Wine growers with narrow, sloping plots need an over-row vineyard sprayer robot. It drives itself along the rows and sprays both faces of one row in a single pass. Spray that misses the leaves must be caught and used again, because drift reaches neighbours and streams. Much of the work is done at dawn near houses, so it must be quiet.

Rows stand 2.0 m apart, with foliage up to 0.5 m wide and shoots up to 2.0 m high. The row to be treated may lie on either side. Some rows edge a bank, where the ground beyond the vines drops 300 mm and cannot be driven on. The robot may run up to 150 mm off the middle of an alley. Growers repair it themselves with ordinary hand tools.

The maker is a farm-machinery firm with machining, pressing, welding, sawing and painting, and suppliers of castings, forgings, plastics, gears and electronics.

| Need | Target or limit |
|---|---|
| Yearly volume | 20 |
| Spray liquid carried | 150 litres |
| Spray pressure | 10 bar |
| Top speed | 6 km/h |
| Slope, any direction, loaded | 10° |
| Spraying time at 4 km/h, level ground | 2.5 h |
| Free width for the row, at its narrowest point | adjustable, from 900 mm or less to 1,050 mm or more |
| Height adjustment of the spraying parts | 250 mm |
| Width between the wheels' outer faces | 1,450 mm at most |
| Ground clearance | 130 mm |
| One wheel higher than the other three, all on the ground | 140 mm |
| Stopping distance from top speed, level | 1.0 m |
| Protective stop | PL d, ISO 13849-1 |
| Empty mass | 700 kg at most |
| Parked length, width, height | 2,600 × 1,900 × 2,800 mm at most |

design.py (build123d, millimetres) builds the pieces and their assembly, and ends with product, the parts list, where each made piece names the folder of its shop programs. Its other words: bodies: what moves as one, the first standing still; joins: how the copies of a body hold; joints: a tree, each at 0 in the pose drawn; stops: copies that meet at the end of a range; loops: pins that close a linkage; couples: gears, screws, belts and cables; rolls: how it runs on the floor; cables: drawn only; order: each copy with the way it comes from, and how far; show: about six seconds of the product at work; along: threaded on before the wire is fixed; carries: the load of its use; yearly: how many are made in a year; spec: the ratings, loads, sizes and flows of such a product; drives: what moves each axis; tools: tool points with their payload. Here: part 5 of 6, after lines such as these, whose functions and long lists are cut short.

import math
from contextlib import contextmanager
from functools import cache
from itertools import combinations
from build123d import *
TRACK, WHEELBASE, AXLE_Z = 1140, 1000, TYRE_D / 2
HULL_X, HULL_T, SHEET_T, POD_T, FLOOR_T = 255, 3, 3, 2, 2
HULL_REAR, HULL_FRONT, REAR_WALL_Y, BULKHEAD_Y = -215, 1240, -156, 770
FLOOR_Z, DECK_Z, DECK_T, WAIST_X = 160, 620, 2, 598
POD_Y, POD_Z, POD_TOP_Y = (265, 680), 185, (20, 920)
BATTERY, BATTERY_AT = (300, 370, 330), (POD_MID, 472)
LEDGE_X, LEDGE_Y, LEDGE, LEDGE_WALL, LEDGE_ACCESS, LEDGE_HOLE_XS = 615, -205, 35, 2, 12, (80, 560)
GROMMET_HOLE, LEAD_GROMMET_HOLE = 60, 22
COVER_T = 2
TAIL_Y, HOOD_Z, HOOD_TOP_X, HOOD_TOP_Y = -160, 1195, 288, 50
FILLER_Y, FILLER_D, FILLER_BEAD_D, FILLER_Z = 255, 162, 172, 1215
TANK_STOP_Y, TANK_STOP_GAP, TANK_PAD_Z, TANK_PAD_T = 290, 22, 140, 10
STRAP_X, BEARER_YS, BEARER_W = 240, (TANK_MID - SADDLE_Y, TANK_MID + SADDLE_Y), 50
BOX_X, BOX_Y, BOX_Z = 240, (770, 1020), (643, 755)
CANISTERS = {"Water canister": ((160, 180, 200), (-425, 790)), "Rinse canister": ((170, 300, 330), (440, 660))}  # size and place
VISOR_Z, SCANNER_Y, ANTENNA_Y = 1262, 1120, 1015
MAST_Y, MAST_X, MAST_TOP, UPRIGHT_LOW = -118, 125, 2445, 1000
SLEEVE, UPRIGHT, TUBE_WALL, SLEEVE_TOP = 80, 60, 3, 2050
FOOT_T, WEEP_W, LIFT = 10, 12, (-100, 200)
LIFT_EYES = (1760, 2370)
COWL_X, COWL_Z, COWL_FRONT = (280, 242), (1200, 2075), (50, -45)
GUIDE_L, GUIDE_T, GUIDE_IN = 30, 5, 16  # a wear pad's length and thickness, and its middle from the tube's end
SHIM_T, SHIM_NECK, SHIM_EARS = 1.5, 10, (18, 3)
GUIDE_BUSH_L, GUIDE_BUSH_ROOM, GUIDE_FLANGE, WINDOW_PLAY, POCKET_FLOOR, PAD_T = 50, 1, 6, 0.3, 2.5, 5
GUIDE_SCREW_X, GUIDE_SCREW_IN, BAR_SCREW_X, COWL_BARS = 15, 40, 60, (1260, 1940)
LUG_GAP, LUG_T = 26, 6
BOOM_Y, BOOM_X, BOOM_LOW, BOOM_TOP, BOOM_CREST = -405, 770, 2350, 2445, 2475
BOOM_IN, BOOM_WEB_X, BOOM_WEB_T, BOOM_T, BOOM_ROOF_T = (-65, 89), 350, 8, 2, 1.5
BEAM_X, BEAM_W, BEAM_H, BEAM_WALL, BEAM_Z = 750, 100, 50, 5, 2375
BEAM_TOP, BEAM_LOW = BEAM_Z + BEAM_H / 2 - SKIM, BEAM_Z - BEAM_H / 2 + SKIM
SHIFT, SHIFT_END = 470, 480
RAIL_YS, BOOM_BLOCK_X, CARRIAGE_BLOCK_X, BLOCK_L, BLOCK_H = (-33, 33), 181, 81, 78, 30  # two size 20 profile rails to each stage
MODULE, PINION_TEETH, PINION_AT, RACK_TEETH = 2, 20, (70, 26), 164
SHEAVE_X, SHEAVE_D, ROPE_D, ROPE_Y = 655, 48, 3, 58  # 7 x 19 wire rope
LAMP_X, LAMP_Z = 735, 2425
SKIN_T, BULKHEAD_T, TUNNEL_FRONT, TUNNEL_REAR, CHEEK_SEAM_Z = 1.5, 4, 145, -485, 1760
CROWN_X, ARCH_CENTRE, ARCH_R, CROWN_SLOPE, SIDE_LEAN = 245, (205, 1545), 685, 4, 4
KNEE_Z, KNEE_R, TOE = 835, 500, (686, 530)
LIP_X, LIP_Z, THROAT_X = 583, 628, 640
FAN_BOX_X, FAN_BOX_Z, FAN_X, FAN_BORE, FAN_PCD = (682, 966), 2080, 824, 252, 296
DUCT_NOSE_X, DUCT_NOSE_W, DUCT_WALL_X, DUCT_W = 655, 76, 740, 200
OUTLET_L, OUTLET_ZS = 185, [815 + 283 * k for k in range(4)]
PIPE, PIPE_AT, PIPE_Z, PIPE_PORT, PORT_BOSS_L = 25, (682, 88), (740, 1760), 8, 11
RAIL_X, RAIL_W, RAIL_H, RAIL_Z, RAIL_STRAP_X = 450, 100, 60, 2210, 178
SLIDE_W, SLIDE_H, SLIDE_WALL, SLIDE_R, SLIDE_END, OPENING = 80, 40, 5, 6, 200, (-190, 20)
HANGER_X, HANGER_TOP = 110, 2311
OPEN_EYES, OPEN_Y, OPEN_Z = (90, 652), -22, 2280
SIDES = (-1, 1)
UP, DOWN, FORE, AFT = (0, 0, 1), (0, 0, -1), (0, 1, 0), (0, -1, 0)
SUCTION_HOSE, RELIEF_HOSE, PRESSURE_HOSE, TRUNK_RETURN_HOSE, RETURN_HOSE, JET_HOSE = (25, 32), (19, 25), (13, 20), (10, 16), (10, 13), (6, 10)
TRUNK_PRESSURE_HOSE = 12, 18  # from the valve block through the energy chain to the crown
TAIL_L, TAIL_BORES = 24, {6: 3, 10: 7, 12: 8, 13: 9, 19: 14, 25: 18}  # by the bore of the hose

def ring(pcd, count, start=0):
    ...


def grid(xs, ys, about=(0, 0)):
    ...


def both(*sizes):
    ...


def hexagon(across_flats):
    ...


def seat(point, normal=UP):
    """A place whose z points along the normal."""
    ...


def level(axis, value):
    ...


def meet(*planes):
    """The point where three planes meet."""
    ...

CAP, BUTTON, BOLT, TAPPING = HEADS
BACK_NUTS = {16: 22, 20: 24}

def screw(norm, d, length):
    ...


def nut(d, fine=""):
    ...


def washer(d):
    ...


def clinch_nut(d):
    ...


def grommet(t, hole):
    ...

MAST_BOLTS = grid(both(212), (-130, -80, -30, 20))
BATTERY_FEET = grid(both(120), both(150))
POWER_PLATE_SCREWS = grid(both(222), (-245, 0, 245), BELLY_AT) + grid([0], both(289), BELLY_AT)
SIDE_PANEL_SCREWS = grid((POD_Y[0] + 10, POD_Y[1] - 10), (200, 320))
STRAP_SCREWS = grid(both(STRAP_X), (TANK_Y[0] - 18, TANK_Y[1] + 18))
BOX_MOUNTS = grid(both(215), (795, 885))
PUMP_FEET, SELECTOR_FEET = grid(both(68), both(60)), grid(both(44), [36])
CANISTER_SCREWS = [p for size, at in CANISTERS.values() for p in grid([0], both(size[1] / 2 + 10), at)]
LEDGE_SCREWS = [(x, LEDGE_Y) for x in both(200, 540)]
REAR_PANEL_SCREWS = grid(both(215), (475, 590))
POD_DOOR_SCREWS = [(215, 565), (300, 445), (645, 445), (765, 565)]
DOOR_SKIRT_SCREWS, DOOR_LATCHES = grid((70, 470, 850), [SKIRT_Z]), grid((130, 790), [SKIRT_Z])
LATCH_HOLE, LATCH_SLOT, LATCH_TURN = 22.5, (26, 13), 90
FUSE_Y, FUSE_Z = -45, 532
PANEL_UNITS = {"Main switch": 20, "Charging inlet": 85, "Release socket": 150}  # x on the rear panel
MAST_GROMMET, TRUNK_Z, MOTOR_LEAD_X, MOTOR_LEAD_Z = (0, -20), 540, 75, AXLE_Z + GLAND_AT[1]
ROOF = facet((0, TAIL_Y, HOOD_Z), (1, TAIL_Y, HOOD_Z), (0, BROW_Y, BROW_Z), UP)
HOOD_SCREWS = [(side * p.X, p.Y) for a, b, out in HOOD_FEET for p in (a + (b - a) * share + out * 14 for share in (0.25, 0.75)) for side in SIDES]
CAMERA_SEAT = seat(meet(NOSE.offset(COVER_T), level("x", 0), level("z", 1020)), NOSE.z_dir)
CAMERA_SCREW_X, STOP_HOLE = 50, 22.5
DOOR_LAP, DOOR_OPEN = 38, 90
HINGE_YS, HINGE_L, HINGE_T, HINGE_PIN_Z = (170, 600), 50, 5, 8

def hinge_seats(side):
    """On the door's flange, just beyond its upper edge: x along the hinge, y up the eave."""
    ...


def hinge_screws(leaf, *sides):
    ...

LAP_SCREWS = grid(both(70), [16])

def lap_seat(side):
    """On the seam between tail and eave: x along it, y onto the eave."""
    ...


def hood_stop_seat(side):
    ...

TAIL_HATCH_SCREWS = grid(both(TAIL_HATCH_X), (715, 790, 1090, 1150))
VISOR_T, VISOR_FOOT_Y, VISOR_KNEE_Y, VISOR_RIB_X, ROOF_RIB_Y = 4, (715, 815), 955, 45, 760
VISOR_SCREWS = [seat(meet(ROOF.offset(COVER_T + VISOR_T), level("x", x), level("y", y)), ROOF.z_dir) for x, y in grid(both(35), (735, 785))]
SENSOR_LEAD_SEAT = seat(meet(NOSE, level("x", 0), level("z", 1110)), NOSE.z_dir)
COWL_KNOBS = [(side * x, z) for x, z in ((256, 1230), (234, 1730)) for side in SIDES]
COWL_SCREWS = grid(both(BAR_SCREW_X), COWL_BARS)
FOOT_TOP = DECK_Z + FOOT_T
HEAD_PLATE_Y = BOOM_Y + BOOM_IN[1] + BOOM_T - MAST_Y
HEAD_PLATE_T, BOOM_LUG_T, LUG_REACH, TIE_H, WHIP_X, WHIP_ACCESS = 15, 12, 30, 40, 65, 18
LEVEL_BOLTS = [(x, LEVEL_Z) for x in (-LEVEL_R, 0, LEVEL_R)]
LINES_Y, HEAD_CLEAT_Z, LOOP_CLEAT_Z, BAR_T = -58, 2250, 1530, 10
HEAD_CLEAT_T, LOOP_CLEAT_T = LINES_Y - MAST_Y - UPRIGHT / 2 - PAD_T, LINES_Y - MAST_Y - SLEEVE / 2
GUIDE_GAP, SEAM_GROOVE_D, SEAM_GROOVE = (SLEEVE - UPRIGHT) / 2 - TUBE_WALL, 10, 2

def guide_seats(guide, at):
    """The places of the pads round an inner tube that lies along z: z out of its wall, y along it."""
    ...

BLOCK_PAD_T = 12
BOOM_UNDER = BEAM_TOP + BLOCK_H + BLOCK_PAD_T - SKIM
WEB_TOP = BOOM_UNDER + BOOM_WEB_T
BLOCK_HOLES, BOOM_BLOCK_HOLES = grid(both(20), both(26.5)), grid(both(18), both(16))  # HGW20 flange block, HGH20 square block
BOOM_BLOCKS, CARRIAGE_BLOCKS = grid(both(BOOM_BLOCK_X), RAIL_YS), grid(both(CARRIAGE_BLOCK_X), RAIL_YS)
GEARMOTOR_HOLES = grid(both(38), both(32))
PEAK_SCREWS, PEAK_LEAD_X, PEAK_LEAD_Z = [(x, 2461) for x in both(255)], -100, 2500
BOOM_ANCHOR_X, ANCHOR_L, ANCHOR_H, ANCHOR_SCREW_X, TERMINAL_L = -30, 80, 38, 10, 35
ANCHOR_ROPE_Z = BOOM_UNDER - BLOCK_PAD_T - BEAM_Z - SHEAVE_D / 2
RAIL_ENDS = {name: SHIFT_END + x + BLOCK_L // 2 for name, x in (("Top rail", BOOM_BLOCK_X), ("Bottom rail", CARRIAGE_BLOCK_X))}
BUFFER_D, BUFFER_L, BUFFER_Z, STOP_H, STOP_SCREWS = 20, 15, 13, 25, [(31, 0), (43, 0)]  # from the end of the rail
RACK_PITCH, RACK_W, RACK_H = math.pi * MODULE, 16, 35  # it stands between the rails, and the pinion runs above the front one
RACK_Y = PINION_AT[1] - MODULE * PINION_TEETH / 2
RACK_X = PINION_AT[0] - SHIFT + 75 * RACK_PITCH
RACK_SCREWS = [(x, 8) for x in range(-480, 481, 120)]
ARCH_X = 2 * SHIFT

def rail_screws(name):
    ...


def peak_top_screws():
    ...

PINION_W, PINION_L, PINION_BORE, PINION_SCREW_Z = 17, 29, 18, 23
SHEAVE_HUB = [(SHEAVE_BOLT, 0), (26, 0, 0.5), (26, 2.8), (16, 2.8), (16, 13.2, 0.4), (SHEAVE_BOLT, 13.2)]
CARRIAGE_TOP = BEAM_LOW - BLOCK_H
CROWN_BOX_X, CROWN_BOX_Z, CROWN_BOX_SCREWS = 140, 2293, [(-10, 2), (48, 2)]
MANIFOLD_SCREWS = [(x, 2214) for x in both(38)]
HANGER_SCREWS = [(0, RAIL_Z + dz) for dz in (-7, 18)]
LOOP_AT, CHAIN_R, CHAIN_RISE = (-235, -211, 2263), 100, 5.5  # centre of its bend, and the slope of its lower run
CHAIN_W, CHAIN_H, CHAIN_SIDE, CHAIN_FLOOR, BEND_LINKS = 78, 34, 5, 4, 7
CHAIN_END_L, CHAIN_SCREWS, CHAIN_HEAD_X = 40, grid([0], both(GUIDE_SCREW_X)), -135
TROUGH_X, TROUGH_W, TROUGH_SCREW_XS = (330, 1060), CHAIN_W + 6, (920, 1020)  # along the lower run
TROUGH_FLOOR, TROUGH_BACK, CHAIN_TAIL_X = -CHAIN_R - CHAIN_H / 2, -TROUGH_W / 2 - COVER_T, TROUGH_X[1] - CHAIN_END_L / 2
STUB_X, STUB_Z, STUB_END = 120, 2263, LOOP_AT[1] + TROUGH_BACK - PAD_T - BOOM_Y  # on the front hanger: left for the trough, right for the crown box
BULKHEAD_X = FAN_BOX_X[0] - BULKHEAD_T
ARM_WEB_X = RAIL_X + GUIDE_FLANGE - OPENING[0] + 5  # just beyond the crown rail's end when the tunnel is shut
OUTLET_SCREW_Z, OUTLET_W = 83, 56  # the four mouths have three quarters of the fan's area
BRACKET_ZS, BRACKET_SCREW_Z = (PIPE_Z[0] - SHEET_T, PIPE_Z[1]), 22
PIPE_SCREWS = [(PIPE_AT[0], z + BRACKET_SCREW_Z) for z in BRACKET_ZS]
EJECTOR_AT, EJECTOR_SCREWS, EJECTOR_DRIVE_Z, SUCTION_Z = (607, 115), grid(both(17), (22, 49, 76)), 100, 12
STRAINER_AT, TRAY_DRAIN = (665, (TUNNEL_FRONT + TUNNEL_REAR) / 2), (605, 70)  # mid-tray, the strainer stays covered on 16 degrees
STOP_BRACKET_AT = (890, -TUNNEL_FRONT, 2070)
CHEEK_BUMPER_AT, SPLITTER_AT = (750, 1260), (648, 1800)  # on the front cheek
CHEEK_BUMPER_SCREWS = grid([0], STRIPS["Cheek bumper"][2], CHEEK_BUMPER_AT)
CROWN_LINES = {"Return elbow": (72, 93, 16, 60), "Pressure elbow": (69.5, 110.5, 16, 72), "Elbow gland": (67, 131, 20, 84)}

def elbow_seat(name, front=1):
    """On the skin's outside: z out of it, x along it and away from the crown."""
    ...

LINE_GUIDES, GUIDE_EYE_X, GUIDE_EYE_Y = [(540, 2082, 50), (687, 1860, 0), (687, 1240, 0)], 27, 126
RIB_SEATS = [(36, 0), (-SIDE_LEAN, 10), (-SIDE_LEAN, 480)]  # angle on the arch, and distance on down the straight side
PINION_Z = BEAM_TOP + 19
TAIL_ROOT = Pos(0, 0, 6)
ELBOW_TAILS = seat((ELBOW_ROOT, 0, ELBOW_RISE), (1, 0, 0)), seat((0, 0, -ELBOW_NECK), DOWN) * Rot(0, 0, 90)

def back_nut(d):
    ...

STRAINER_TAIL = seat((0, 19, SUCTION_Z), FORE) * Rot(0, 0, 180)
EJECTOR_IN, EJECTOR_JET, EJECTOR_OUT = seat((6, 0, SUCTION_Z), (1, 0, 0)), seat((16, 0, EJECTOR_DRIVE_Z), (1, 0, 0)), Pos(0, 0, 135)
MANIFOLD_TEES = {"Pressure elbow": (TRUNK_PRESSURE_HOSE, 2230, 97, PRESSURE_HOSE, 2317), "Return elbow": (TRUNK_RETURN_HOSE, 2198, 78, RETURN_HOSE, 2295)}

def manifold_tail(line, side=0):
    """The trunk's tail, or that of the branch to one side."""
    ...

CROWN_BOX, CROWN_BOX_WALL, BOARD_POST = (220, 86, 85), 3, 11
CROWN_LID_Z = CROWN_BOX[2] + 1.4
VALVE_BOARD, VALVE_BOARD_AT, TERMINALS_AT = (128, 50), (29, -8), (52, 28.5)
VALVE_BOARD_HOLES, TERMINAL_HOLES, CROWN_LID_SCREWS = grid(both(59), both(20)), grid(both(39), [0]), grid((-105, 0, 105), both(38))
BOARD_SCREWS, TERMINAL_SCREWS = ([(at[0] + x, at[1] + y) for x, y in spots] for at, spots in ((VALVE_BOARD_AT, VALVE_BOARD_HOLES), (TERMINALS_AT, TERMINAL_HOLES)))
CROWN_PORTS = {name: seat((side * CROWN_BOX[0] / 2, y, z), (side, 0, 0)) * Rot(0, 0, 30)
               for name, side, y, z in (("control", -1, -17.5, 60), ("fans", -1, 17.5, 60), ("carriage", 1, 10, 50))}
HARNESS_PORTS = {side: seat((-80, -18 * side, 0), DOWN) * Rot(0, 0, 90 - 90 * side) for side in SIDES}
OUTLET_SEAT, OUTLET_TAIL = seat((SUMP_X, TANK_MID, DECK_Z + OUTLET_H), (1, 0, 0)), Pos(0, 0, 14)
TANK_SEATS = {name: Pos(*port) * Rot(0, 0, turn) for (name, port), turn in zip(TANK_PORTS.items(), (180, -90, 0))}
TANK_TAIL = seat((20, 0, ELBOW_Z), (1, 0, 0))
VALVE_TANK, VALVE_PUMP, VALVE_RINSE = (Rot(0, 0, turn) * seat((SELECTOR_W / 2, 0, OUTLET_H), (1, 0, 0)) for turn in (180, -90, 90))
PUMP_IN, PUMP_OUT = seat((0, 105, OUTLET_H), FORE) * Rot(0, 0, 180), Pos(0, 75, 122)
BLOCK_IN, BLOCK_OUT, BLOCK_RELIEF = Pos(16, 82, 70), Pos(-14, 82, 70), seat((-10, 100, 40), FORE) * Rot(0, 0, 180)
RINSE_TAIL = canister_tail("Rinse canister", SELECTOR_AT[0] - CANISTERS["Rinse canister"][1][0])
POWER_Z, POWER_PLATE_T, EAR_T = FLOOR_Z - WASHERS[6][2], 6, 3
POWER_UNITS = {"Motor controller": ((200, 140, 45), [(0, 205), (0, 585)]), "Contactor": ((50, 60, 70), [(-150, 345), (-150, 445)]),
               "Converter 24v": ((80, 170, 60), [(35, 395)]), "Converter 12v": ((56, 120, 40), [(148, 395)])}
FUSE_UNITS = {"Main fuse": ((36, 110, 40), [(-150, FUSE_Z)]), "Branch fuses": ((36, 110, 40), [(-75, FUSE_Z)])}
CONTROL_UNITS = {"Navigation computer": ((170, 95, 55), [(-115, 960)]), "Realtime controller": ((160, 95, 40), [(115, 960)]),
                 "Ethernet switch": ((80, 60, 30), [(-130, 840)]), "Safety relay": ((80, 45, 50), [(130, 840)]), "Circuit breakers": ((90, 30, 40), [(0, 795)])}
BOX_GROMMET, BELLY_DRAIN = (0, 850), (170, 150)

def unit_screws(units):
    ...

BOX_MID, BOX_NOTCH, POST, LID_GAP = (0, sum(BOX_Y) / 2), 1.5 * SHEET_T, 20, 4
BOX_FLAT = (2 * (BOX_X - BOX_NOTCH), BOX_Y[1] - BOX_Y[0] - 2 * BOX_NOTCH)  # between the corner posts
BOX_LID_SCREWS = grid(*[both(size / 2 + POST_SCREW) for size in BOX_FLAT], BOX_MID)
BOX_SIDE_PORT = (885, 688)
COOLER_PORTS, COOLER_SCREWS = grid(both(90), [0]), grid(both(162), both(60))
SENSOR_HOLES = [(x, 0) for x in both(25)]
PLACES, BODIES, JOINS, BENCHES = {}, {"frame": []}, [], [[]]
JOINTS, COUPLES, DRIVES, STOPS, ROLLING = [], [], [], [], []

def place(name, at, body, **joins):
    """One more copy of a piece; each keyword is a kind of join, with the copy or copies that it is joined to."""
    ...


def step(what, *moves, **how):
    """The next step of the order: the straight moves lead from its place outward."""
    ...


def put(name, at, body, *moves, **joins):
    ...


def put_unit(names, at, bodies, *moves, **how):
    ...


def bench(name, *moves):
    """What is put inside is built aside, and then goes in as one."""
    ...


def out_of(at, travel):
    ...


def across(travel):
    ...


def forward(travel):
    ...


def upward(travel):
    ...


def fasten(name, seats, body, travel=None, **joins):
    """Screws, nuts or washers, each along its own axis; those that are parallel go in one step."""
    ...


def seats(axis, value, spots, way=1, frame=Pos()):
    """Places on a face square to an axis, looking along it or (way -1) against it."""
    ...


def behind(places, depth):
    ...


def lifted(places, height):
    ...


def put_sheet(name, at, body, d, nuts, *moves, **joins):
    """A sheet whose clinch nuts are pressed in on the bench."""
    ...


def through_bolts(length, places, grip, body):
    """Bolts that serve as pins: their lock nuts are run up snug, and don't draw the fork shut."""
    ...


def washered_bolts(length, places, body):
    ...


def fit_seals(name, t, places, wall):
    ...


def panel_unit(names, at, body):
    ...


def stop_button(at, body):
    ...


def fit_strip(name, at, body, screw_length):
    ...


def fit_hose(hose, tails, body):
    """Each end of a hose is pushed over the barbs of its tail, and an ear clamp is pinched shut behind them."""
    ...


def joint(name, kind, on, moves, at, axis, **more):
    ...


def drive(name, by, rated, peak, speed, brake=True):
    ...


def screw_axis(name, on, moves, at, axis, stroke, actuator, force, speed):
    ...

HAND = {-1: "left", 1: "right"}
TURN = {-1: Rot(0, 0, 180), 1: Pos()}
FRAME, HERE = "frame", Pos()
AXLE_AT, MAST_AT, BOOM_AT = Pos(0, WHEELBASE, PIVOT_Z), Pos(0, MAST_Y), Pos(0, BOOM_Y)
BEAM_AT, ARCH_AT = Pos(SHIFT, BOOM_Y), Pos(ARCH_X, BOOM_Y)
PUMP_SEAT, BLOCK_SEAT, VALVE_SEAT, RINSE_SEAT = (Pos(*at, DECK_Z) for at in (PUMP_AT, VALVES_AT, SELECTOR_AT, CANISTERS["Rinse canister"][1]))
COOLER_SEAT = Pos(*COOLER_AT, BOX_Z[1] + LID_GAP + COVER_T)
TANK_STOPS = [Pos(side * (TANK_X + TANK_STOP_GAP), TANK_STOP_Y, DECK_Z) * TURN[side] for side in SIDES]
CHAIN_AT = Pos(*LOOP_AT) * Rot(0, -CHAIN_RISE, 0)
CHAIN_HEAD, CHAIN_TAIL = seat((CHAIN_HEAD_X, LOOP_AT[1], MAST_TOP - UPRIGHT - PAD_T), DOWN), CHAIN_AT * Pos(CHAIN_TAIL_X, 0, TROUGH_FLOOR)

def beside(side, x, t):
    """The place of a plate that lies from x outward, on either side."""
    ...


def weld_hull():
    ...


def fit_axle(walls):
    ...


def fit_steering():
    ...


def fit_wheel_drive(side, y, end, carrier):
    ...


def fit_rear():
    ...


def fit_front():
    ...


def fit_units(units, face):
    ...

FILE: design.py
def fit_electrics():
    fit_units(FUSE_UNITS, seat((0, FUSE_Y, 0), AFT))
    with bench("power plate", upward(-100)):
        put("Power plate", Pos(0, 0, POWER_Z), FRAME)
        fasten("Belly drain", seats("z", POWER_Z - POWER_PLATE_T, [BELLY_DRAIN], -1), FRAME)
        fit_units(POWER_UNITS, Pos(0, 0, POWER_Z))
        put("Belly gasket", Pos(0, 0, (POWER_Z + FLOOR_Z) / 2), FRAME, upward(100))
        fasten(washer(6), seats("z", POWER_Z, POWER_PLATE_SCREWS), FRAME)
    fasten(screw(BUTTON, 6, 16), seats("z", POWER_Z - POWER_PLATE_T, POWER_PLATE_SCREWS, -1), FRAME)
    for side in SIDES:
        at = Pos(side * BATTERY_AT[0], BATTERY_AT[1], POD_Z) * TURN[side]
        put("Battery pack", at, FRAME, across(side * 400))
        fasten(screw(BOLT, 8, 16), seats("z", -POD_T, BATTERY_FEET, -1, at), FRAME)
    fasten("Rubber mount", seats("z", DECK_Z, BOX_MOUNTS), FRAME)
    with bench("control box", upward(60)):
        box = put("Control box", HERE, FRAME)
        for corner, turn in zip(grid(*[both(size / 2) for size in BOX_FLAT], BOX_MID), (180, 90, 270, 0)):
            put("Box post", Pos(*corner) * Rot(0, 0, turn), FRAME, upward(130), weld=box)
        fasten(clinch_nut(5), seats("z", BOX_Z[0] - SHEET_T, unit_screws(CONTROL_UNITS), -1), FRAME, press=box)
        fit_seals("Box floor", SHEET_T, seats("z", BOX_Z[0], [BOX_GROMMET]), box)
        for side, hand in HAND.items():
            fit_seals(f"Box {hand}", SHEET_T, seats("x", side * (BOX_X + SHEET_T), [BOX_SIDE_PORT], side), box)
        fit_units(CONTROL_UNITS, Pos(0, 0, BOX_Z[0]))
    fasten(screw(BUTTON, 6, 10), seats("z", BOX_Z[0], BOX_MOUNTS), FRAME)
    fasten("Lid spacer", seats("z", BOX_Z[1], BOX_LID_SCREWS), FRAME)
    with bench("control lid", upward(60)):
        lid = put("Control lid", HERE, FRAME)
        fasten(clinch_nut(5), seats("z", -COVER_T, COOLER_SCREWS, -1, COOLER_SEAT), FRAME, press=lid)
        put("Box cooler", COOLER_SEAT, FRAME, upward(40))
        fasten(screw(BUTTON, 5, 8), seats("z", EAR_T, COOLER_SCREWS, frame=COOLER_SEAT), FRAME)
        put("Control gasket", Pos(0, 0, BOX_Z[1] + LID_GAP), FRAME, upward(-40), glue=lid)
    fasten(screw(BUTTON, 5, 16), seats("z", BOX_Z[1] + LID_GAP + COVER_T, BOX_LID_SCREWS), FRAME)

def fit_tank():
    for at in TANK_STOPS:
        fasten("Tank pad", seats("x", TANK_PAD_T - TANK_STOP_GAP, [(0, TANK_PAD_Z)], -1, at), FRAME)
        fasten(nut(6), seats("x", SHEET_T, [(0, TANK_PAD_Z)], 1, at), FRAME, 25)
    with bench("tank", upward(200)):
        tank = put("Tank", HERE, FRAME)
        outlet = put("Sump outlet", OUTLET_SEAT, FRAME, across(300), weld=tank)
        ports = {name: fasten(name, [at], FRAME, weld=tank)[0] for name, at in TANK_SEATS.items()}
        fit_hose(SUCTION_HOSE, [(outlet, OUTLET_SEAT * OUTLET_TAIL * Rot(0, 0, 90))], FRAME)
        for name, hose in (("Tank fitting", RELIEF_HOSE), ("Return fitting", TRUNK_RETURN_HOSE)):
            fit_hose(hose, [(ports[name], TANK_SEATS[name] * TANK_TAIL)], FRAME)
    fasten("Tank strap", [Pos(x, 0) for x in both(STRAP_X)], FRAME, 650)
    feet = seats("z", DECK_Z + COVER_T, STRAP_SCREWS)
    fasten("Strap washer", feet, FRAME)
    fasten(screw(BUTTON, 6, 16), lifted(feet, PAD_T), FRAME)
    units = (("Spray pump", PUMP_SEAT, PUMP_FEET), ("Valve block", BLOCK_SEAT, PUMP_FEET), ("Suction valve", VALVE_SEAT, SELECTOR_FEET))
    pump, block, valve = (put(name, at, FRAME, upward(620)) for name, at, _ in units)
    fasten(screw(BUTTON, 6, 10), [hole for _, at, spots in units for hole in seats("z", 4, spots, frame=at)], FRAME)
    _, rinse = (put(name, Pos(*at, DECK_Z), FRAME, upward(450)) for name, (_, at) in CANISTERS.items())
    fasten(screw(BUTTON, 6, 10), seats("z", DECK_Z + 4, CANISTER_SCREWS), FRAME)
    fit_hose(SUCTION_HOSE, [(valve, VALVE_SEAT * VALVE_TANK), (valve, VALVE_SEAT * VALVE_PUMP), (pump, PUMP_SEAT * PUMP_IN)], FRAME)
    fit_hose(PRESSURE_HOSE, [(valve, VALVE_SEAT * VALVE_RINSE), (rinse, RINSE_SEAT * RINSE_TAIL), (pump, PUMP_SEAT * PUMP_OUT),
                             (block, BLOCK_SEAT * BLOCK_IN)], FRAME)
    fit_hose(TRUNK_PRESSURE_HOSE, [(block, BLOCK_SEAT * BLOCK_OUT)], FRAME)
    fit_hose(RELIEF_HOSE, [(block, BLOCK_SEAT * BLOCK_RELIEF)], FRAME)
    return tank


LUG_Y = both((LUG_GAP + LUG_T) / 2)


def fit_sleeves():
    with bench("mast sleeves", upward(650)):
        foot = put("Mast foot", MAST_AT * Pos(0, 0, DECK_Z), FRAME)
        sleeves = [put("Mast sleeve", MAST_AT * Pos(x, 0), FRAME, forward(-100), weld=foot) for x in both(MAST_X)]
        for x, sleeve in zip(both(MAST_X), sleeves):
            put("Mast gusset", MAST_AT * Pos(x, SLEEVE / 2, FOOT_TOP), FRAME, forward(150), weld=[foot, sleeve])
            fasten("Sleeve pad", seats("y", SLEEVE / 2, [(x, SLEEVE_TOP - GUIDE_SCREW_IN)], frame=MAST_AT), FRAME, weld=sleeve)
        tie = put("Sleeve tie", MAST_AT * Pos(0, 0, LIFT_EYES[0] - LUG_REACH - TIE_H / 2), FRAME, forward(100), weld=sleeves)
        for y in LUG_Y:
            put("Sleeve lug", MAST_AT * Pos(0, y, LIFT_EYES[0]), FRAME, forward(5 * y), weld=tie)
        for way, zs in zip(SIDES, (COWL_BARS, [LOOP_CLEAT_Z])):
            fasten("Sleeve bar", seats("y", way * SLEEVE / 2, grid([0], zs), way, MAST_AT), FRAME, weld=sleeves)
    washered_bolts(30, seats("z", FOOT_TOP, MAST_BOLTS), FRAME)


def fit_hood():
    with bench("hood tail", forward(-300)):
        tail = put("Hood tail", HERE, FRAME)
        fasten(clinch_nut(5), seats("y", TAIL_Y, TAIL_HATCH_SCREWS), FRAME, press=tail)
        for side in SIDES:
            put_sheet("Hood lap", lap_seat(side), FRAME, 5, seats("z", -SHEET_T, LAP_SCREWS, -1, lap_seat(side)), forward(60), weld=tail)
    with bench("hood", (0, 3, 3), upward(250), forward(1300)):
        top = put("Hood top", HERE, FRAME)
        fasten(clinch_nut(5), behind(hinge_screws("hood", *SIDES), 2 * COVER_T) + behind(VISOR_SCREWS, COVER_T + VISOR_T), FRAME, press=top)
        fasten("Roof rib", [seat(meet(ROOF, level("x", 0), level("y", ROOF_RIB_Y)), ROOF.z_dir)], FRAME, -200, weld=top)
        nose = put("Hood nose", HERE, FRAME, forward(200), weld=top)
        fasten(grommet(COVER_T, LEAD_GROMMET_HOLE), lifted([SENSOR_LEAD_SEAT], COVER_T), FRAME, snap=nose)
        for side in SIDES:
            stop_button(hood_stop_seat(side), FRAME)
        put("Stereo camera", CAMERA_SEAT, FRAME, out_of(CAMERA_SEAT, 60))
        fasten(screw(BUTTON, 5, 10), seats("z", -COVER_T, [(x, 0) for x in both(CAMERA_SCREW_X)], -1, CAMERA_SEAT), FRAME)
    fasten(screw(BUTTON, 6, 8), seats("z", DECK_Z + COVER_T, HOOD_SCREWS), FRAME)
    fasten(screw(BUTTON, 5, 8), [at for side in SIDES for at in seats("z", COVER_T, LAP_SCREWS, frame=lap_seat(side))], FRAME)
    with bench("visor", upward(100)):
        visor = put("Visor", HERE, FRAME)
        fasten("Visor rib", [Pos(x, 0) for x in both(VISOR_RIB_X)], FRAME, -130, weld=visor)
        for name, at in (("Satellite antenna", seat((0, ANTENNA_Y, VISOR_Z + VISOR_T))), ("Laser scanner", seat((0, SCANNER_Y, VISOR_Z), DOWN))):
            put(name, at, FRAME, out_of(at, 60))
            fasten(screw(BUTTON, 5, 10), seats("z", -VISOR_T, SENSOR_HOLES, -1, at), FRAME)
    fasten(screw(BUTTON, 5, 10), VISOR_SCREWS, FRAME)


def fit_cleat(name, z, t, screw_x, length, body):
    at = seat((0, LINES_Y, z), FORE)
    for turn in (HERE, Rot(180, 0, 0)):
        put(name, at * turn, body, forward(60))
    fasten(screw(CAP, 5, length), seats("z", t, grid(both(screw_x), [0]), frame=at), body)


def fit_guide(guide, mouth, end, outer, inner):
    """The bush goes on over the inner tube's end. Grease keeps pads and shims in their places until the outer tube shuts them in."""
    put(f"{guide} bush", mouth, outer, end.position - mouth.position - out_of(end, GUIDE_BUSH_L))
    liners, sliders = guide_seats(guide, mouth * Pos(0, 0, -GUIDE_IN)), guide_seats(guide, end * Pos(0, 0, GUIDE_IN))
    fasten(f"{guide} liner", lifted(liners, GUIDE_GAP - SHIM_T - GUIDE_T), outer)
    fasten(f"{guide} shim", lifted(liners, GUIDE_GAP - SHIM_T), outer)
    fasten(f"{guide} shim", sliders, inner)
    fasten(f"{guide} slider", lifted(sliders, SHIM_T), inner)


def fit_mast():
    actuator = put_unit(["Lift actuator", "Lift rod"], MAST_AT * Pos(0, 0, LIFT_EYES[0]), [FRAME, "mast"], upward(400))
    eyes = seats("y", LUG_GAP / 2 + LUG_T, [(0, z) for z in LIFT_EYES], frame=MAST_AT)
    through_bolts(55, eyes[:1], LUG_GAP + 2 * LUG_T, FRAME)
    guide_screws = [at + x for at in both(MAST_X) for x in both(GUIDE_SCREW_X)]
    with bench("mast", upward(SLEEVE_TOP - UPRIGHT_LOW + 130)):
        tie = put("Head tie", MAST_AT * Pos(0, 0, MAST_TOP - TIE_H / 2), "mast")
        for y in LUG_Y:
            put("Head lug", MAST_AT * Pos(0, y, LIFT_EYES[1]) * Rot(180, 0, 0), "mast", upward(-60), weld=tie)
        uprights = [put("Mast upright", MAST_AT * Pos(x, 0), "mast", across(x), weld=tie) for x in both(MAST_X)]
        arms = [put("Mast arm", MAST_AT * Pos(x, 0, MAST_TOP - UPRIGHT / 2), "mast", forward(-100), weld=[upright, tie]) for x, upright in zip(both(MAST_X), uprights)]
        put("Head plate", MAST_AT * Pos(0, HEAD_PLATE_Y), "mast", forward(-40), weld=arms)
        for x, upright in zip(both(MAST_X), uprights):
            fasten("Upright pad", seats("y", UPRIGHT / 2, [(x, HEAD_CLEAT_Z)], frame=MAST_AT), "mast", weld=upright)
        fasten("Chain pad", [CHAIN_HEAD * Pos(0, 0, -PAD_T) * Rot(0, 0, 90)], "mast", weld=arms[0])
        for name, at in zip(("Whip antenna", "Stop antenna"), seats("z", MAST_TOP, grid(both(WHIP_X), [0]), frame=MAST_AT)):
            fasten(name, [at], "mast")
            fasten(nut(6), behind([at], TUBE_WALL), "mast", TIE_H)
        for x in both(MAST_X):
            fit_guide("Mast", MAST_AT * Pos(x, 0, SLEEVE_TOP), MAST_AT * Pos(x, 0, UPRIGHT_LOW), FRAME, "mast")
    fasten(screw(BUTTON, 5, 12), seats("y", SLEEVE / 2 + PAD_T, grid(guide_screws, [SLEEVE_TOP - GUIDE_SCREW_IN]), frame=MAST_AT), FRAME)
    through_bolts(55, eyes[1:], LUG_GAP + 2 * LUG_T, "mast")
    fit_cleat("Head cleat", HEAD_CLEAT_Z, HEAD_CLEAT_T, MAST_X, 55, "mast")
    fit_cleat("Loop cleat", LOOP_CLEAT_Z, LOOP_CLEAT_T, BAR_SCREW_X, 50, FRAME)
    screw_axis("mast lift", FRAME, "mast", (0, MAST_Y, SLEEVE_TOP), UP, LIFT, actuator, 3000, 15)


def fit_blocks(places, body):
    blocks = [put("Rail block", at, body, out_of(at, -120)) for at in places]
    fasten(screw(CAP, 5, 16), [hole for at in places for hole in seats("z", BLOCK_H - 10, BLOCK_HOLES, -1, at)], body)
    return blocks


def fit_anchor(at, body):
    with bench(f"{body} anchor", out_of(at, 120)):
        put("Rope anchor", at, body)
        fasten("Rope terminal", [at * seat((x, 0, ANCHOR_ROPE_Z), across(x)) * Rot(0, 0, 30) for x in both(ANCHOR_L / 2)], body)
    fasten(screw(CAP, 6, 45), seats("z", ANCHOR_H, [(x, 0) for x in both(ANCHOR_SCREW_X)], frame=at), body)


def fit_boom():
    motor_at, rear_face = BOOM_AT * Pos(*PINION_AT, WEB_TOP), BOOM_IN[0] - BOOM_T
    with bench("boom", forward(-100)):
        web = put("Boom web", BOOM_AT * Pos(0, 0, BOOM_UNDER), "mast")
        plates = [put("Boom plate", BOOM_AT * Pos(0, y), "mast", forward(y), weld=web) for y in (rear_face, BOOM_IN[1])]
        fasten("Boom lug", [BOOM_AT * Pos(x, 0) for x, _ in LEVEL_BOLTS], "mast", -100, weld=[web, plates[1]])
        fasten("Boom roof", [BOOM_AT * Pos(x, 0) for x in both((BOOM_X + BOOM_WEB_X) / 2)], "mast", 40, weld=plates)
        fasten("Pinion guard", [BOOM_AT * Pos(PINION_AT[0] + x, 0) for x in both(28)], "mast", -100, weld=web)
        pads = seats("z", BOOM_UNDER, BOOM_BLOCKS, frame=BOOM_AT)
        fasten("Block pad", pads, "mast", -100, weld=web)
        fasten("Anchor pad", [BOOM_AT * Pos(BOOM_ANCHOR_X, ROPE_Y, BOOM_UNDER)], "mast", -100, weld=web)
        blocks = fasten("Boom block", seats("z", BEAM_TOP, BOOM_BLOCKS, frame=BOOM_AT), "mast", -120)[::2]
        fasten(screw(CAP, 5, 25), [hole for at in pads for hole in seats("z", BOOM_WEB_T, BOOM_BLOCK_HOLES, frame=at)], "mast")
        lamps = seats("y", rear_face, [(x, LAMP_Z) for x in both(LAMP_X)], -1, BOOM_AT)
        for at in lamps:
            put_unit(["Boom lamp", "Boom lamp lens"], at, ["mast"] * 2, forward(-30))
        fasten(nut(8), behind(lamps, BOOM_T), "mast")
        rear_bolts = seats("y", rear_face, LEVEL_BOLTS, -1, BOOM_AT)
        washered_bolts(16, rear_bolts, "mast")
        for at in behind(rear_bolts, BOOM_T):
            put("Thin nut", at, "mast", forward(15), upward(-80))
    washered_bolts(30, seats("y", HEAD_PLATE_Y + HEAD_PLATE_T, LEVEL_BOLTS, frame=MAST_AT), "mast")
    with bench("beam", across(1100)):
        put("Beam", BEAM_AT * Pos(0, 0, BEAM_Z), "beam")
        for name, places in RAIL_SEATS.items():
            fasten(name, places, "beam", 40)
            fasten(screw(CAP, 5, 16), [hole for at in places for hole in seats("z", 9, grid(rail_screws(name), [0]), frame=at)], "beam")
        rack_at = BEAM_AT * Pos(RACK_X, RACK_Y, BEAM_TOP) * TURN[-1]
        rack = put("Rack", rack_at, "beam", upward(40))
        fasten(screw(BUTTON, 5, 40), seats("z", RACK_H, RACK_SCREWS, frame=rack_at), "beam")
        fit_sheave(-1)
        low_buffer = fit_buffer("Bottom rail", -1)
    buffers = [fit_buffer("Top rail", side) for side in SIDES]
    fit_anchor(BOOM_AT * seat((BOOM_ANCHOR_X, ROPE_Y, BOOM_UNDER - BLOCK_PAD_T), DOWN), "mast")
    with bench("shift motor", upward(100)):
        motor = put_unit(["Shift motor", "Shift motor shaft"], motor_at, ["mast", "pinion"])
        pinion_at = BOOM_AT * Pos(*PINION_AT, PINION_Z)
        pinion = put("Pinion", pinion_at, "pinion", upward(-50))
        fasten("Set screw", seats("y", PINION_BORE / 2 + 6, [(0, PINION_SCREW_Z)], frame=pinion_at), "pinion")
    fasten(screw(CAP, 6, 65), seats("z", 58, GEARMOTOR_HOLES, frame=motor_at), "mast")
    with bench("boom peak", upward(120)):
        peak = put("Boom peak", BOOM_AT, "mast")
        peak_screws = seats("y", rear_face, PEAK_SCREWS, -1, BOOM_AT) + seats("y", BOOM_IN[1] + BOOM_T, PEAK_SCREWS, 1, BOOM_AT)
        top_screws = [BOOM_AT * at for at in peak_top_screws()]
        fasten(clinch_nut(5), behind(peak_screws, BOOM_T + COVER_T) + behind(top_screws, COVER_T), "mast", press=peak)
        fasten(screw(BUTTON, 5, 8), top_screws, "mast")
        fasten(grommet(COVER_T, LEAD_GROMMET_HOLE), seats("y", BOOM_IN[1], [(PEAK_LEAD_X, PEAK_LEAD_Z)], 1, BOOM_AT), "mast", snap=peak)
    fasten(screw(BUTTON, 5, 10), peak_screws, "mast")
    joint("side shift", "slide", "mast", "beam", (SHIFT, BOOM_Y, BEAM_Z), across(1), range=SHIFT_RANGE)
    joint("pinion", "hinge", "mast", "pinion", motor_at.position, UP)
    COUPLES.append({"follows": "pinion", "drive": "side shift", "ratio": 360 / (PINION_TEETH * RACK_PITCH), "between": [pinion, rack]})
    STOPS.extend({"joint": "side shift", "at": end, "between": pair} for end, pair in zip(SHIFT_RANGE[::-1], zip(buffers, blocks)))
    drive("side shift", motor, 3000, 3500, 15)
    return low_buffer


SHIFT_RANGE = [end - SHIFT for end in both(SHIFT_END)]
RAIL_SEATS = {"Top rail": seats("z", BEAM_TOP, grid([0], RAIL_YS), 1, BEAM_AT), "Bottom rail": seats("z", BEAM_LOW, grid([0], RAIL_YS), -1, BEAM_AT)}
CROWN_BOX_AT = ARCH_AT * seat((CROWN_BOX_X, STUB_END + PAD_T, CROWN_BOX_Z), FORE)


def fit_buffer(rail, side):
    at = RAIL_SEATS[rail][0] * TURN[side] * Pos(RAIL_ENDS[rail], 0)
    with bench(f"{rail.lower()} {HAND[side]} stop", across(side * 600)):
        put("Stop block", at, "beam")
        buffer = fasten("Stop buffer", seats("x", BUFFER_L, [(0, BUFFER_Z)], -1, at), "beam")
    fasten(screw(BUTTON, 5, 30), seats("z", STOP_H, STOP_SCREWS, frame=at), "beam", 50)
    return buffer[0]


def fit_sheave(side):
    name, at = f"{HAND[side]} sheave", BEAM_AT * seat((side * SHEAVE_X, BEAM_W / 2, BEAM_Z), FORE)
    with bench(name, forward(140)):
        put("Sheave hub", at, "beam")
        put("Sheave", at * Pos(0, 0, ROPE_Y - BEAM_W / 2), name, forward(30))
        washered_bolts(40, lifted([at], SHEAVE_HUB[-1][1]), "beam")
    fasten(nut(12), behind([at], BEAM_WALL), "beam", BEAM_W)
    joint(name, "hinge", "beam", name, at.position, FORE)


def fit_crown_box():
    at, body, tapping = CROWN_BOX_AT, "carriage", screw(TAPPING, 2.9, 9.5)
    with bench("crown box", forward(60)):
        put("Crown box", at, body)
        for gland, lock, ports in (("Elbow gland", back_nut(20), HARNESS_PORTS), ("Crown gland", "Gland nut", CROWN_PORTS)):
            places = [at * port for port in ports.values()]
            fasten(gland, places, body, 15)
            fasten(lock, behind(places, CROWN_BOX_WALL), body)
    fasten(screw(BUTTON, 5, 8), seats("z", CROWN_BOX_WALL, CROWN_BOX_SCREWS, frame=at), body)
    for name, place_in_box, t, screws in (("Valve board", VALVE_BOARD_AT, 1.6, BOARD_SCREWS), ("Terminal strip", TERMINALS_AT, 2, TERMINAL_SCREWS)):
        put(name, at * Pos(*place_in_box, BOARD_POST), body, forward(100))
        fasten(tapping, seats("z", BOARD_POST + t, screws, frame=at), body)
    put("Crown gasket", at * Pos(0, 0, (CROWN_BOX[2] + CROWN_LID_Z) / 2), body, forward(60))
    put("Crown lid", at * Pos(0, 0, CROWN_LID_Z), body, forward(60))
    fasten(tapping, seats("z", CROWN_LID_Z + CROWN_BOX_WALL, CROWN_LID_SCREWS, frame=at), body)


def fit_carriage(low_buffer):
    body, face = "carriage", RAIL_W / 2 + SHEET_T
    with bench(body, across(800)):
        rail = put("Crown rail", ARCH_AT * Pos(0, 0, RAIL_Z), body)
        fasten("Rail pad", [at * Rot(0, 0, 90) for at in seats("z", RAIL_Z - RAIL_H / 2, grid(both(RAIL_X - GUIDE_SCREW_IN), [0]), -1, ARCH_AT)], body, weld=rail)
        hangers = [put("Hanger", ARCH_AT * Pos(0, y), body, forward(y), weld=rail) for y in (-face, RAIL_W / 2)]
        put("Carriage plate", ARCH_AT * Pos(0, 0, HANGER_TOP), body, upward(40), weld=hangers)
        for x in both(RAIL_STRAP_X):
            put("Rail strap", ARCH_AT * Pos(x, -RAIL_W / 2, RAIL_Z), body, forward(-40), weld=rail)
        for x, plate, at in zip(both(STUB_X), ("Trough plate", "Box plate"), (CHAIN_AT, ARCH_AT)):
            stub = put("Trough stub", ARCH_AT * Pos(x, 0, STUB_Z), body, forward(60), weld=hangers[1])
            put(plate, at, body, forward(60), weld=stub)
        fasten(screw(BUTTON, 6, 8), seats("y", -face, HANGER_SCREWS, -1, ARCH_AT), body)
        blocks = fit_blocks(seats("z", BEAM_LOW, CARRIAGE_BLOCKS, -1, ARCH_AT), body)[::2]
        fit_anchor(ARCH_AT * Pos(0, ROPE_Y, CARRIAGE_TOP), body)
        fasten("Canopy sensor", [ARCH_AT * seat((0, 0, RAIL_Z - RAIL_H / 2), DOWN)], body)
        manifold = put("Crown manifold", ARCH_AT, body, forward(60))
        fasten(screw(BUTTON, 5, 10), seats("y", face + 4, MANIFOLD_SCREWS, 1, ARCH_AT), body)
        for line, (trunk, _, _, branch, _) in MANIFOLD_TEES.items():
            fit_hose(trunk, [(manifold, ARCH_AT * manifold_tail(line))], body)
            fit_hose(branch, [(manifold, ARCH_AT * manifold_tail(line, side)) for side in SIDES], body)
    buffers = [low_buffer, fit_buffer("Bottom rail", 1)]
    fit_sheave(1)
    actuators = {side: put_unit(["Opening actuator", "Opening rod"], ARCH_AT * TURN[side] * Pos(OPEN_EYES[0], OPEN_Y, OPEN_Z) * Rot(0, 90, 0),
                                [body, f"{hand} half"], across(side * 420)) for side, hand in HAND.items()}
    through_bolts(120, seats("y", -face, [(x, OPEN_Z) for x in both(OPEN_EYES[0])], -1, ARCH_AT), 2 * face, body)
    joint("carriage", "slide", "beam", body, (ARCH_X, BOOM_Y, CARRIAGE_TOP), across(1), range=SHIFT_RANGE)
    COUPLES.append({"follows": "carriage", "drive": "side shift", "ratio": 1, "cable": True})
    STOPS.extend({"joint": "carriage", "at": end, "between": pair} for end, pair in zip(SHIFT_RANGE, zip(buffers, blocks)))
    return actuators


def fit_chain():
    put_sheet("Chain trough", CHAIN_AT, "carriage", 5, seats("z", -COVER_T, CHAIN_SCREWS, -1, CHAIN_TAIL), forward(6), across(1200))
    fasten(screw(BUTTON, 5, 8), seats("y", -TROUGH_W / 2, grid(TROUGH_SCREW_XS, [-CHAIN_R]), frame=CHAIN_AT), "carriage", TROUGH_W + 15)
    for at, body in ((CHAIN_TAIL, "carriage"), (CHAIN_HEAD, "mast")):
        fasten("Chain end", [at], body)
        fasten(screw(BUTTON, 5, 8), seats("z", CHAIN_FLOOR, CHAIN_SCREWS, frame=at), body, 40)
    along = Plane(CHAIN_AT).x_dir
    put("Chain bend", CHAIN_AT, "chain bend", along * -200)
    joint("chain bend", "slide", "carriage", "chain bend", (CHAIN_AT * Pos(0, 0, TROUGH_FLOOR)).position, tuple(along),
          range=sorted(-end / along.X for end in SHIFT_RANGE), lifts_off=True)
    COUPLES.append({"follows": "chain bend", "drive": "carriage", "ratio": -1 / along.X, "cable": True})

def fit_half(side, actuator):
    hand, at = HAND[side], ARCH_AT * TURN[side]
    body, outward, inward = f"{hand} half", across(side * 400), across(-side * 700)
    wall_y, pipe_at = TUNNEL_FRONT - SKIN_T / 2, at * Pos(PIPE_AT[0], side * PIPE_AT[1])
    cheek_ys, fan_at = {wall_y: "Front cheek", TUNNEL_REAR + SKIN_T / 2: "Cheek"}, at * Pos(FAN_X, 0, FAN_BOX_Z + SKIN_T)
    outlets = seats("x", DUCT_NOSE_X - SKIN_T, [(0, z) for z in OUTLET_ZS], -1, at)
    outlet_screws = [outlet * Pos(0, y, 3) for outlet in outlets for y in both(OUTLET_SCREW_Z)]
    fan_screws = seats("z", 5, ring(FAN_PCD, 4, 45), frame=fan_at)
    nozzles = seats("x", -PIPE / 2, [(0, z) for z in OUTLET_ZS], -1, pipe_at)
    pipe_ends = [seats("z", z + way * SHEET_T, [(0, 0)], way, pipe_at) for z, way in zip(PIPE_Z, SIDES)]
    slide = at * Plane((0, 0, RAIL_Z), (0, 1, 0), (1, 0, 0)).location
    with bench(body, across(side * 1300)):
        shell = put(f"{hand.capitalize()} skin", at, body)
        duct_walls = [put("Duct wall", at * Pos(0, y), body, inward, weld=shell) for y in both((DUCT_W + SKIN_T) / 2)]
        duct = put_sheet("Duct", at, body, 5, behind(outlet_screws, 3 + SKIN_T), inward, weld=[shell, *duct_walls])
        put("Duct floor", at, body, inward, weld=[shell, duct])
        cheeks = [put(name, at * Pos(0, side * y), body, forward(y), weld=shell) for y, name in cheek_ys.items()]
        fasten(clinch_nut(5), seats("y", side * (TUNNEL_FRONT - SKIN_T), CHEEK_BUMPER_SCREWS, -side, at), body, press=cheeks[0])
        tops = [put(f"{cheek_ys[y]} top", at * Pos(0, side * y), body, forward(y), weld=[shell, low]) for y, low in zip(cheek_ys, cheeks)]
        for angle, down in RIB_SEATS:
            rib_at = at * Pos(ARCH_CENTRE[0], side * (TUNNEL_REAR + SKIN_T), ARCH_CENTRE[1]) * Rot(0, -angle, 0) * Pos(ARCH_R, 0, -down)
            put("Shell rib", rib_at * Rot(90 - 90 * side, 0, 0), body, across(-side * 300), weld=[shell, (tops if rib_at.position.Z > CHEEK_SEAM_Z else cheeks)[1]])
        tray = put(f"{hand.capitalize()} foot", at, body, upward(-120), weld=[shell, *cheeks])
        with bench(f"{hand} arm", upward(300)):
            bulkhead = put("Arm bulkhead", at * Pos(BULKHEAD_X, 0), body, weld=shell)
            tube = put("Slide tube", at * Pos(0, 0, RAIL_Z), body, inward, weld=bulkhead)
            lugs = [put("Arm lug", at * Pos(OPEN_EYES[1], OPEN_Y + y, OPEN_Z), body, upward(60), weld=[bulkhead, tube]) for y in LUG_Y]
            web = put("Arm web", at * Pos(ARM_WEB_X, 0), body, inward, weld=[tube, *lugs])
            put("Arm", at, body, inward, weld=[bulkhead, web, shell])
        sides = [put("Fan box side", at * Pos(0, y), body, outward, weld=[shell, bulkhead]) for y in both(wall_y)]
        put_sheet("Fan box", at, body, 5, behind(fan_screws, 5 + SKIN_T), (side * 200, 0, 200), weld=[shell, bulkhead, *sides])
        stop_at = at * Pos(STOP_BRACKET_AT[0], side * STOP_BRACKET_AT[1], STOP_BRACKET_AT[2]) * Rot(90 - 90 * side, 0, 0)
        put("Stop bracket", stop_at, body, outward, weld=sides[side < 0])
        guides = [at * Pos(x, side * GUIDE_EYE_Y, z) * Rot(0, -slant, 0) for x, z, slant in LINE_GUIDES]
        guide_plates = [put("Line guide", guide, body, across(-side * 100), weld=(tops if guide.position.Z > CHEEK_SEAM_Z else cheeks)[0]) for guide in guides]
        for y, *plates in zip(cheek_ys, cheeks, tops):
            put("Cheek bead", at * Pos(0, side * y) * Rot(90, 0, 0), body, forward(y), weld=plates)
        pipe_screws = seats("y", side * TUNNEL_FRONT, PIPE_SCREWS, side, at)
        with bench(f"{hand} spray pipe", forward(-3), inward):
            pipe = put("Spray pipe", pipe_at, body)
            fasten("Port boss", nozzles, body, weld=pipe)
            for z, way, end, clinch in zip(BRACKET_ZS, both(30), pipe_ends, behind(pipe_screws, SKIN_T + SHEET_T)):
                bracket = put_sheet("Pipe bracket", pipe_at * Pos(0, 0, z) * TURN[side], body, 5, [clinch], upward(way), weld=pipe)
                fasten("Port boss", end, body, weld=bracket)
        fasten(screw(BUTTON, 5, 8), pipe_screws, body)
        for guide, plate in zip(guides, guide_plates):
            fasten(grommet(COVER_T, LEAD_GROMMET_HOLE), [guide * Pos(x, 0) for x in both(GUIDE_EYE_X)], body, snap=plate)
        for name, hose, end in zip(("Ejector tail", "Hose tail"), (JET_HOSE, PRESSURE_HOSE), pipe_ends):
            port = lifted(end, PORT_BOSS_L)
            fit_hose(hose, zip(fasten(name, port, body), [port[0] * TAIL_ROOT]), body)
        for name, (_, _, neck, _) in CROWN_LINES.items():
            port, sag = at * elbow_seat(name, side), hexagon(BACK_NUTS[neck])[0][0] ** 2 / (2 * ARCH_R)
            elbow = put(name, port, body, out_of(port, 45))
            fasten(back_nut(neck), behind([port], SKIN_T + sag), body, 40)
            if name in MANIFOLD_TEES:
                fit_hose(MANIFOLD_TEES[name][3], [(elbow, port * tail) for tail in ELBOW_TAILS], body)
        splitter = seats("y", side * (TUNNEL_FRONT - SKIN_T), [SPLITTER_AT], -side, at)
        fasten("Harness splitter", splitter, body, 20)
        fasten("Panel nut", behind(splitter, SKIN_T), body, 20)
        fit_strip("Cheek bumper", seats("y", side * TUNNEL_FRONT, [CHEEK_BUMPER_AT], side, at)[0] * Rot(0, 0, 90), body, 10)
        for nozzle in lifted(nozzles, PORT_BOSS_L):
            put_unit(["Nozzle valve", "Nozzle cap"], nozzle, [body] * 2, out_of(nozzle, 60))
        fasten("Air outlet", outlets, body)
        fasten(screw(BUTTON, 5, 8), outlet_screws, body)
        strainer, ejector, drain = (at * Pos(x, side * y, TOE[1]) for x, y in (STRAINER_AT, EJECTOR_AT, TRAY_DRAIN))
        with bench(f"{hand} strainer", upward(115), inward):
            fit_hose(RETURN_HOSE, [(put("Return strainer", strainer * TURN[side], body), strainer * TURN[side] * STRAINER_TAIL)], body)
        fasten(nut(6), behind([strainer], SKIN_T), body)
        with bench(f"{hand} ejector", (side * 3, -200, 0), upward(115), inward):
            jet_pump = put("Return ejector", ejector, body)
            fit_hose(RETURN_HOSE, [(jet_pump, ejector * tail) for tail in (EJECTOR_IN, EJECTOR_OUT)], body)
            fit_hose(JET_HOSE, [(jet_pump, ejector * EJECTOR_JET)], body)
        fasten(screw(BUTTON, 4, 10), seats("x", LIP_X - SKIN_T - EJECTOR_AT[0], EJECTOR_SCREWS, -1, ejector), body)
        fasten("Drain plug", behind([drain], SKIN_T), body, snap=tray)
        fan = put_unit(["Fan housing", "Fan impeller"], fan_at, [body, f"{hand} fan"], upward(200))
        fasten(screw(BUTTON, 5, 10), fan_screws, body)
        stop_button(stop_at * seat((0, -30, 0), across(1)), body)
        fit_guide("Crown", slide * Pos(0, 0, RAIL_X) * Rot(0, 0, 180), slide * Pos(0, 0, SLIDE_END), "carriage", body)
    fasten(screw(BUTTON, 5, 12), seats("z", RAIL_Z - RAIL_H / 2 - PAD_T, grid([RAIL_X - GUIDE_SCREW_IN], both(GUIDE_SCREW_X)), -1, at), "carriage")
    through_bolts(55, seats("y", OPEN_Y - LUG_GAP / 2 - LUG_T, [(OPEN_EYES[1], OPEN_Z)], -1, at), LUG_GAP + 2 * LUG_T, body)
    screw_axis(f"{hand} opening", "carriage", body, slide.position, across(side), OPENING, actuator, 1000, 20)
    joint(f"{hand} fan", "hinge", body, f"{hand} fan", fan_at.position, UP)
    drive(f"{hand} fan", fan, 1.5, 2.5, 21600, brake=False)


def fit_door(side):
    hand, hinges = HAND[side], hinge_seats(side)
    body, latches = f"{hand} door", [f"{hand} {end} latch" for end in ("rear", "front")]
    with bench(body, (side * 150, 0, 45)):
        door = put(f"{hand.capitalize()} door", HERE, body)
        fasten(clinch_nut(5), behind(hinge_screws("door", side), COVER_T), body, press=door)
    for name, at in zip(latches, seats("x", side * (WAIST_X + COVER_T), DOOR_LATCHES, side)):
        turn = {"at": tuple(at.position), "axis": across(side), "angle": LATCH_TURN}
        latch = put_unit(["Latch housing", "Latch wing"], at, [body, name], across(side * 40), turn=turn)
        JOINS.append([latch[0], door, "press"])
        joint(name, "hinge", body, name, at.position, across(side), range=[0, LATCH_TURN], holds_by=latch)
    pairs = [put_unit(["Hinge base", "Hinge leaf"], at, [FRAME, body], out_of(at, 40)) for at in hinges]
    for leaf, owner, length in (("hood", FRAME, 12), ("door", body, 10)):
        fasten(screw(BUTTON, 5, length), lifted(hinge_screws(leaf, side), HINGE_T), owner)
    pin = Plane(hinges[0] * Pos(0, 0, HINGE_PIN_Z))
    joint(body, "hinge", FRAME, body, pin.origin, tuple(-pin.x_dir), range=[0, DOOR_OPEN], holds_by=pairs[0], after=dict.fromkeys(latches, LATCH_TURN))
    STOPS.extend([{"joint": body, "at": 0, "between": [door, "Deck-1"]}, {"joint": body, "at": DOOR_OPEN, "between": pairs[0]}])


def fit_covers(tank):
    filler = Pos(0, FILLER_Y, FILLER_Z)
    lid = put("Tank lid", filler, FRAME, upward(60))
    step([place("Lid clamp", filler, FRAME, clamp=[tank, lid])], in_place="opened")
    put("Cowl back", Pos(0, TAIL_Y), FRAME, forward(-40), across(-700))
    fasten(screw(BUTTON, 5, 8), seats("y", TAIL_Y, COWL_SCREWS, -1), FRAME)
    knobs = seats("y", TAIL_Y, COWL_KNOBS, -1)
    with bench("cowl", upward(100), forward(400)):
        cowl = put("Cowl", HERE, FRAME)
        fasten(clinch_nut(6), behind(knobs, 2 * COVER_T), FRAME, press=cowl)
        low, high = (Vector(0, y, z) for y, z in zip(COWL_FRONT, COWL_Z))
        fasten("Grommet strip", [seat(high, high - low)], FRAME, press=cowl)
    fasten("Cowl knob", knobs, FRAME)
    put("Tail hatch", Pos(0, TAIL_Y - COVER_T), FRAME, forward(-100))
    fasten(screw(BUTTON, 5, 8), seats("y", TAIL_Y - 2 * COVER_T, TAIL_HATCH_SCREWS, -1), FRAME)
    with bench("rear panel", forward(-100)):
        put("Rear panel", HERE, FRAME)
        for name, x in PANEL_UNITS.items():
            panel_unit([name], seat((x, REAR_WALL_Y - COVER_T, FUSE_Z), AFT), FRAME)
    fasten(screw(BUTTON, 5, 8), seats("y", REAR_WALL_Y - COVER_T, REAR_PANEL_SCREWS, -1), FRAME)
    put("Ledge bar", Pos(0, LEDGE_Y, DECK_Z + LEDGE / 2), FRAME, forward(-60))
    fasten(screw(BUTTON, 6, 8), seats("z", DECK_Z + LEDGE_WALL, LEDGE_SCREWS), FRAME, LEDGE + 10)
    for side, hand in HAND.items():
        with bench(f"{hand} side panel", across(side * 120)):
            panel = put("Side panel", beside(side, WAIST_X - POD_T, POD_T), FRAME)
            fasten(clinch_nut(5), seats("x", side * (WAIST_X - POD_T), POD_DOOR_SCREWS, -side), FRAME, press=panel)
            put("Sill", Pos(side * WAIST_X, BATTERY_AT[1], 205) * TURN[side], FRAME, across(side * 60), weld=panel)
        fasten(screw(BUTTON, 5, 8), seats("x", side * WAIST_X, SIDE_PANEL_SCREWS + DOOR_SKIRT_SCREWS, side), FRAME)
        put("Pod door", beside(side, WAIST_X, SHEET_T), FRAME, across(side * 80))
        fasten(screw(BUTTON, 5, 8), seats("x", side * (WAIST_X + SHEET_T), POD_DOOR_SCREWS, side), FRAME)
        fit_door(side)


hull_sides = weld_hull()
fit_rear()
fit_axle(hull_sides)
LOOPS = fit_steering()
for hand_side, hand_name in HAND.items():
    fit_wheel_drive(hand_side, 0, "rear", FRAME)
    fit_wheel_drive(hand_side, WHEELBASE, "front", f"{hand_name} knuckle")
fit_front()
fit_electrics()
tank_copy = fit_tank()
fit_sleeves()
fit_hood()
fit_mast()
fit_covers(tank_copy)
for hand_side, opener in fit_carriage(fit_boom()).items():
    fit_half(hand_side, opener)
fit_chain()
fit_crown_box()


# ================================================================ cables, hoses and ropes
CABLES = []


def lay(d, finish, *way, bend=None):
    """A cable along straight runs with rounded corners. A body's name holds for the points that follow it, and a
    fourth number is the radius at that corner."""
    points, body, through = [], FRAME, []
    for item in way:
        if isinstance(item, str):
            body = item
        else:
            x, y, z, *radius = item
            points.append((body, Vector(x, y, z), sum(radius) or bend or 3.4 * d))
    runs = [(b - a).normalized() for (_, a, _), (_, b, _) in zip(points, points[1:])]
    for (body, point, radius), before, after in zip(points, runs[:1] + runs, runs + runs[-1:]):
        reach = radius * math.tan(math.radians(before.get_angle(after)) / 2)
        for at, run in ((point - before * reach, before), (point + after * reach, after)):
            if not through or (at - Vector(through[-1][1])).length > 1:
                through.append([body, tuple(at), tuple(run)])
    CABLES.append({"d": d, "finish": finish, "through": through})


def spot(at, *point):
    return (at * Pos(*point)).position


def tip(tail):
    return spot(tail, 0, 0, TAIL_L)


def on_board(x, y):
    return spot(CROWN_BOX_AT, VALVE_BOARD_AT[0] + x, VALVE_BOARD_AT[1] + y, BOARD_POST + 2)


def terminal(x):
    return spot(CROWN_BOX_AT, TERMINALS_AT[0] + x, TERMINALS_AT[1], BOARD_POST + 26)


def socket(name, x, y, copy=0):
    size, spots = (POWER_UNITS | CONTROL_UNITS)[name]
    floor = POWER_Z if name in POWER_UNITS else BOX_Z[0]
    return Vector(spots[copy][0] + x, spots[copy][1] + y, floor + size[2] + 10)


def over(point, z):
    return point.X, point.Y, z


def jumper(d, finish, a, b, z):
    lay(d, finish, a, over(a, z), over(b, z), b)


def into_box(lane, plug):
    """Up through the floor of the control box, to a plug."""
    return (lane[0], BOX_GROMMET[1] - lane[1], BOX_Z[1] - 10), over(plug, BOX_Z[1] - 10), plug


def along_trunk(lane, plug):
    """Forward under the deck and through the bulkhead, into the control box."""
    x, z = lane[0], TRUNK_Z + lane[1]
    return FRAME, (x, 700, z), (x, BULKHEAD_Y - 20, z), (x, BOX_GROMMET[1] - lane[1], z), *into_box(lane, plug)


def through_side(side, lane, plug):
    """Down under the hood and in through a side of the control box."""
    y, z = BOX_SIDE_PORT[0] + lane, BOX_SIDE_PORT[1]
    return (side * 300, y, 850), (side * 300, y, z), (side * 205, y, z), (side * 205, y, BOX_Z[1] - 10), over(plug, BOX_Z[1] - 10), plug


def controller(x, y=-33):
    return socket("Realtime controller", x, y)


def at_fuse(name, dz, dx, z):
    """From the height z up behind the service window, to a terminal of a fuse block."""
    size, [(x, _)] = FUSE_UNITS[name]
    y = REAR_WALL_Y + 12
    return (x + dx, y, z), (x + dx / 4, y, FUSE_Z + dz), (x, FUSE_Y - size[2] - 10, FUSE_Z + dz)


def from_panel(name, z):
    """From the back of a unit on the rear panel down to the height z."""
    x = PANEL_UNITS[name]
    return (x, REAR_WALL_Y - COVER_T + 26, FUSE_Z), (x, -90, FUSE_Z), (x, -90, z)
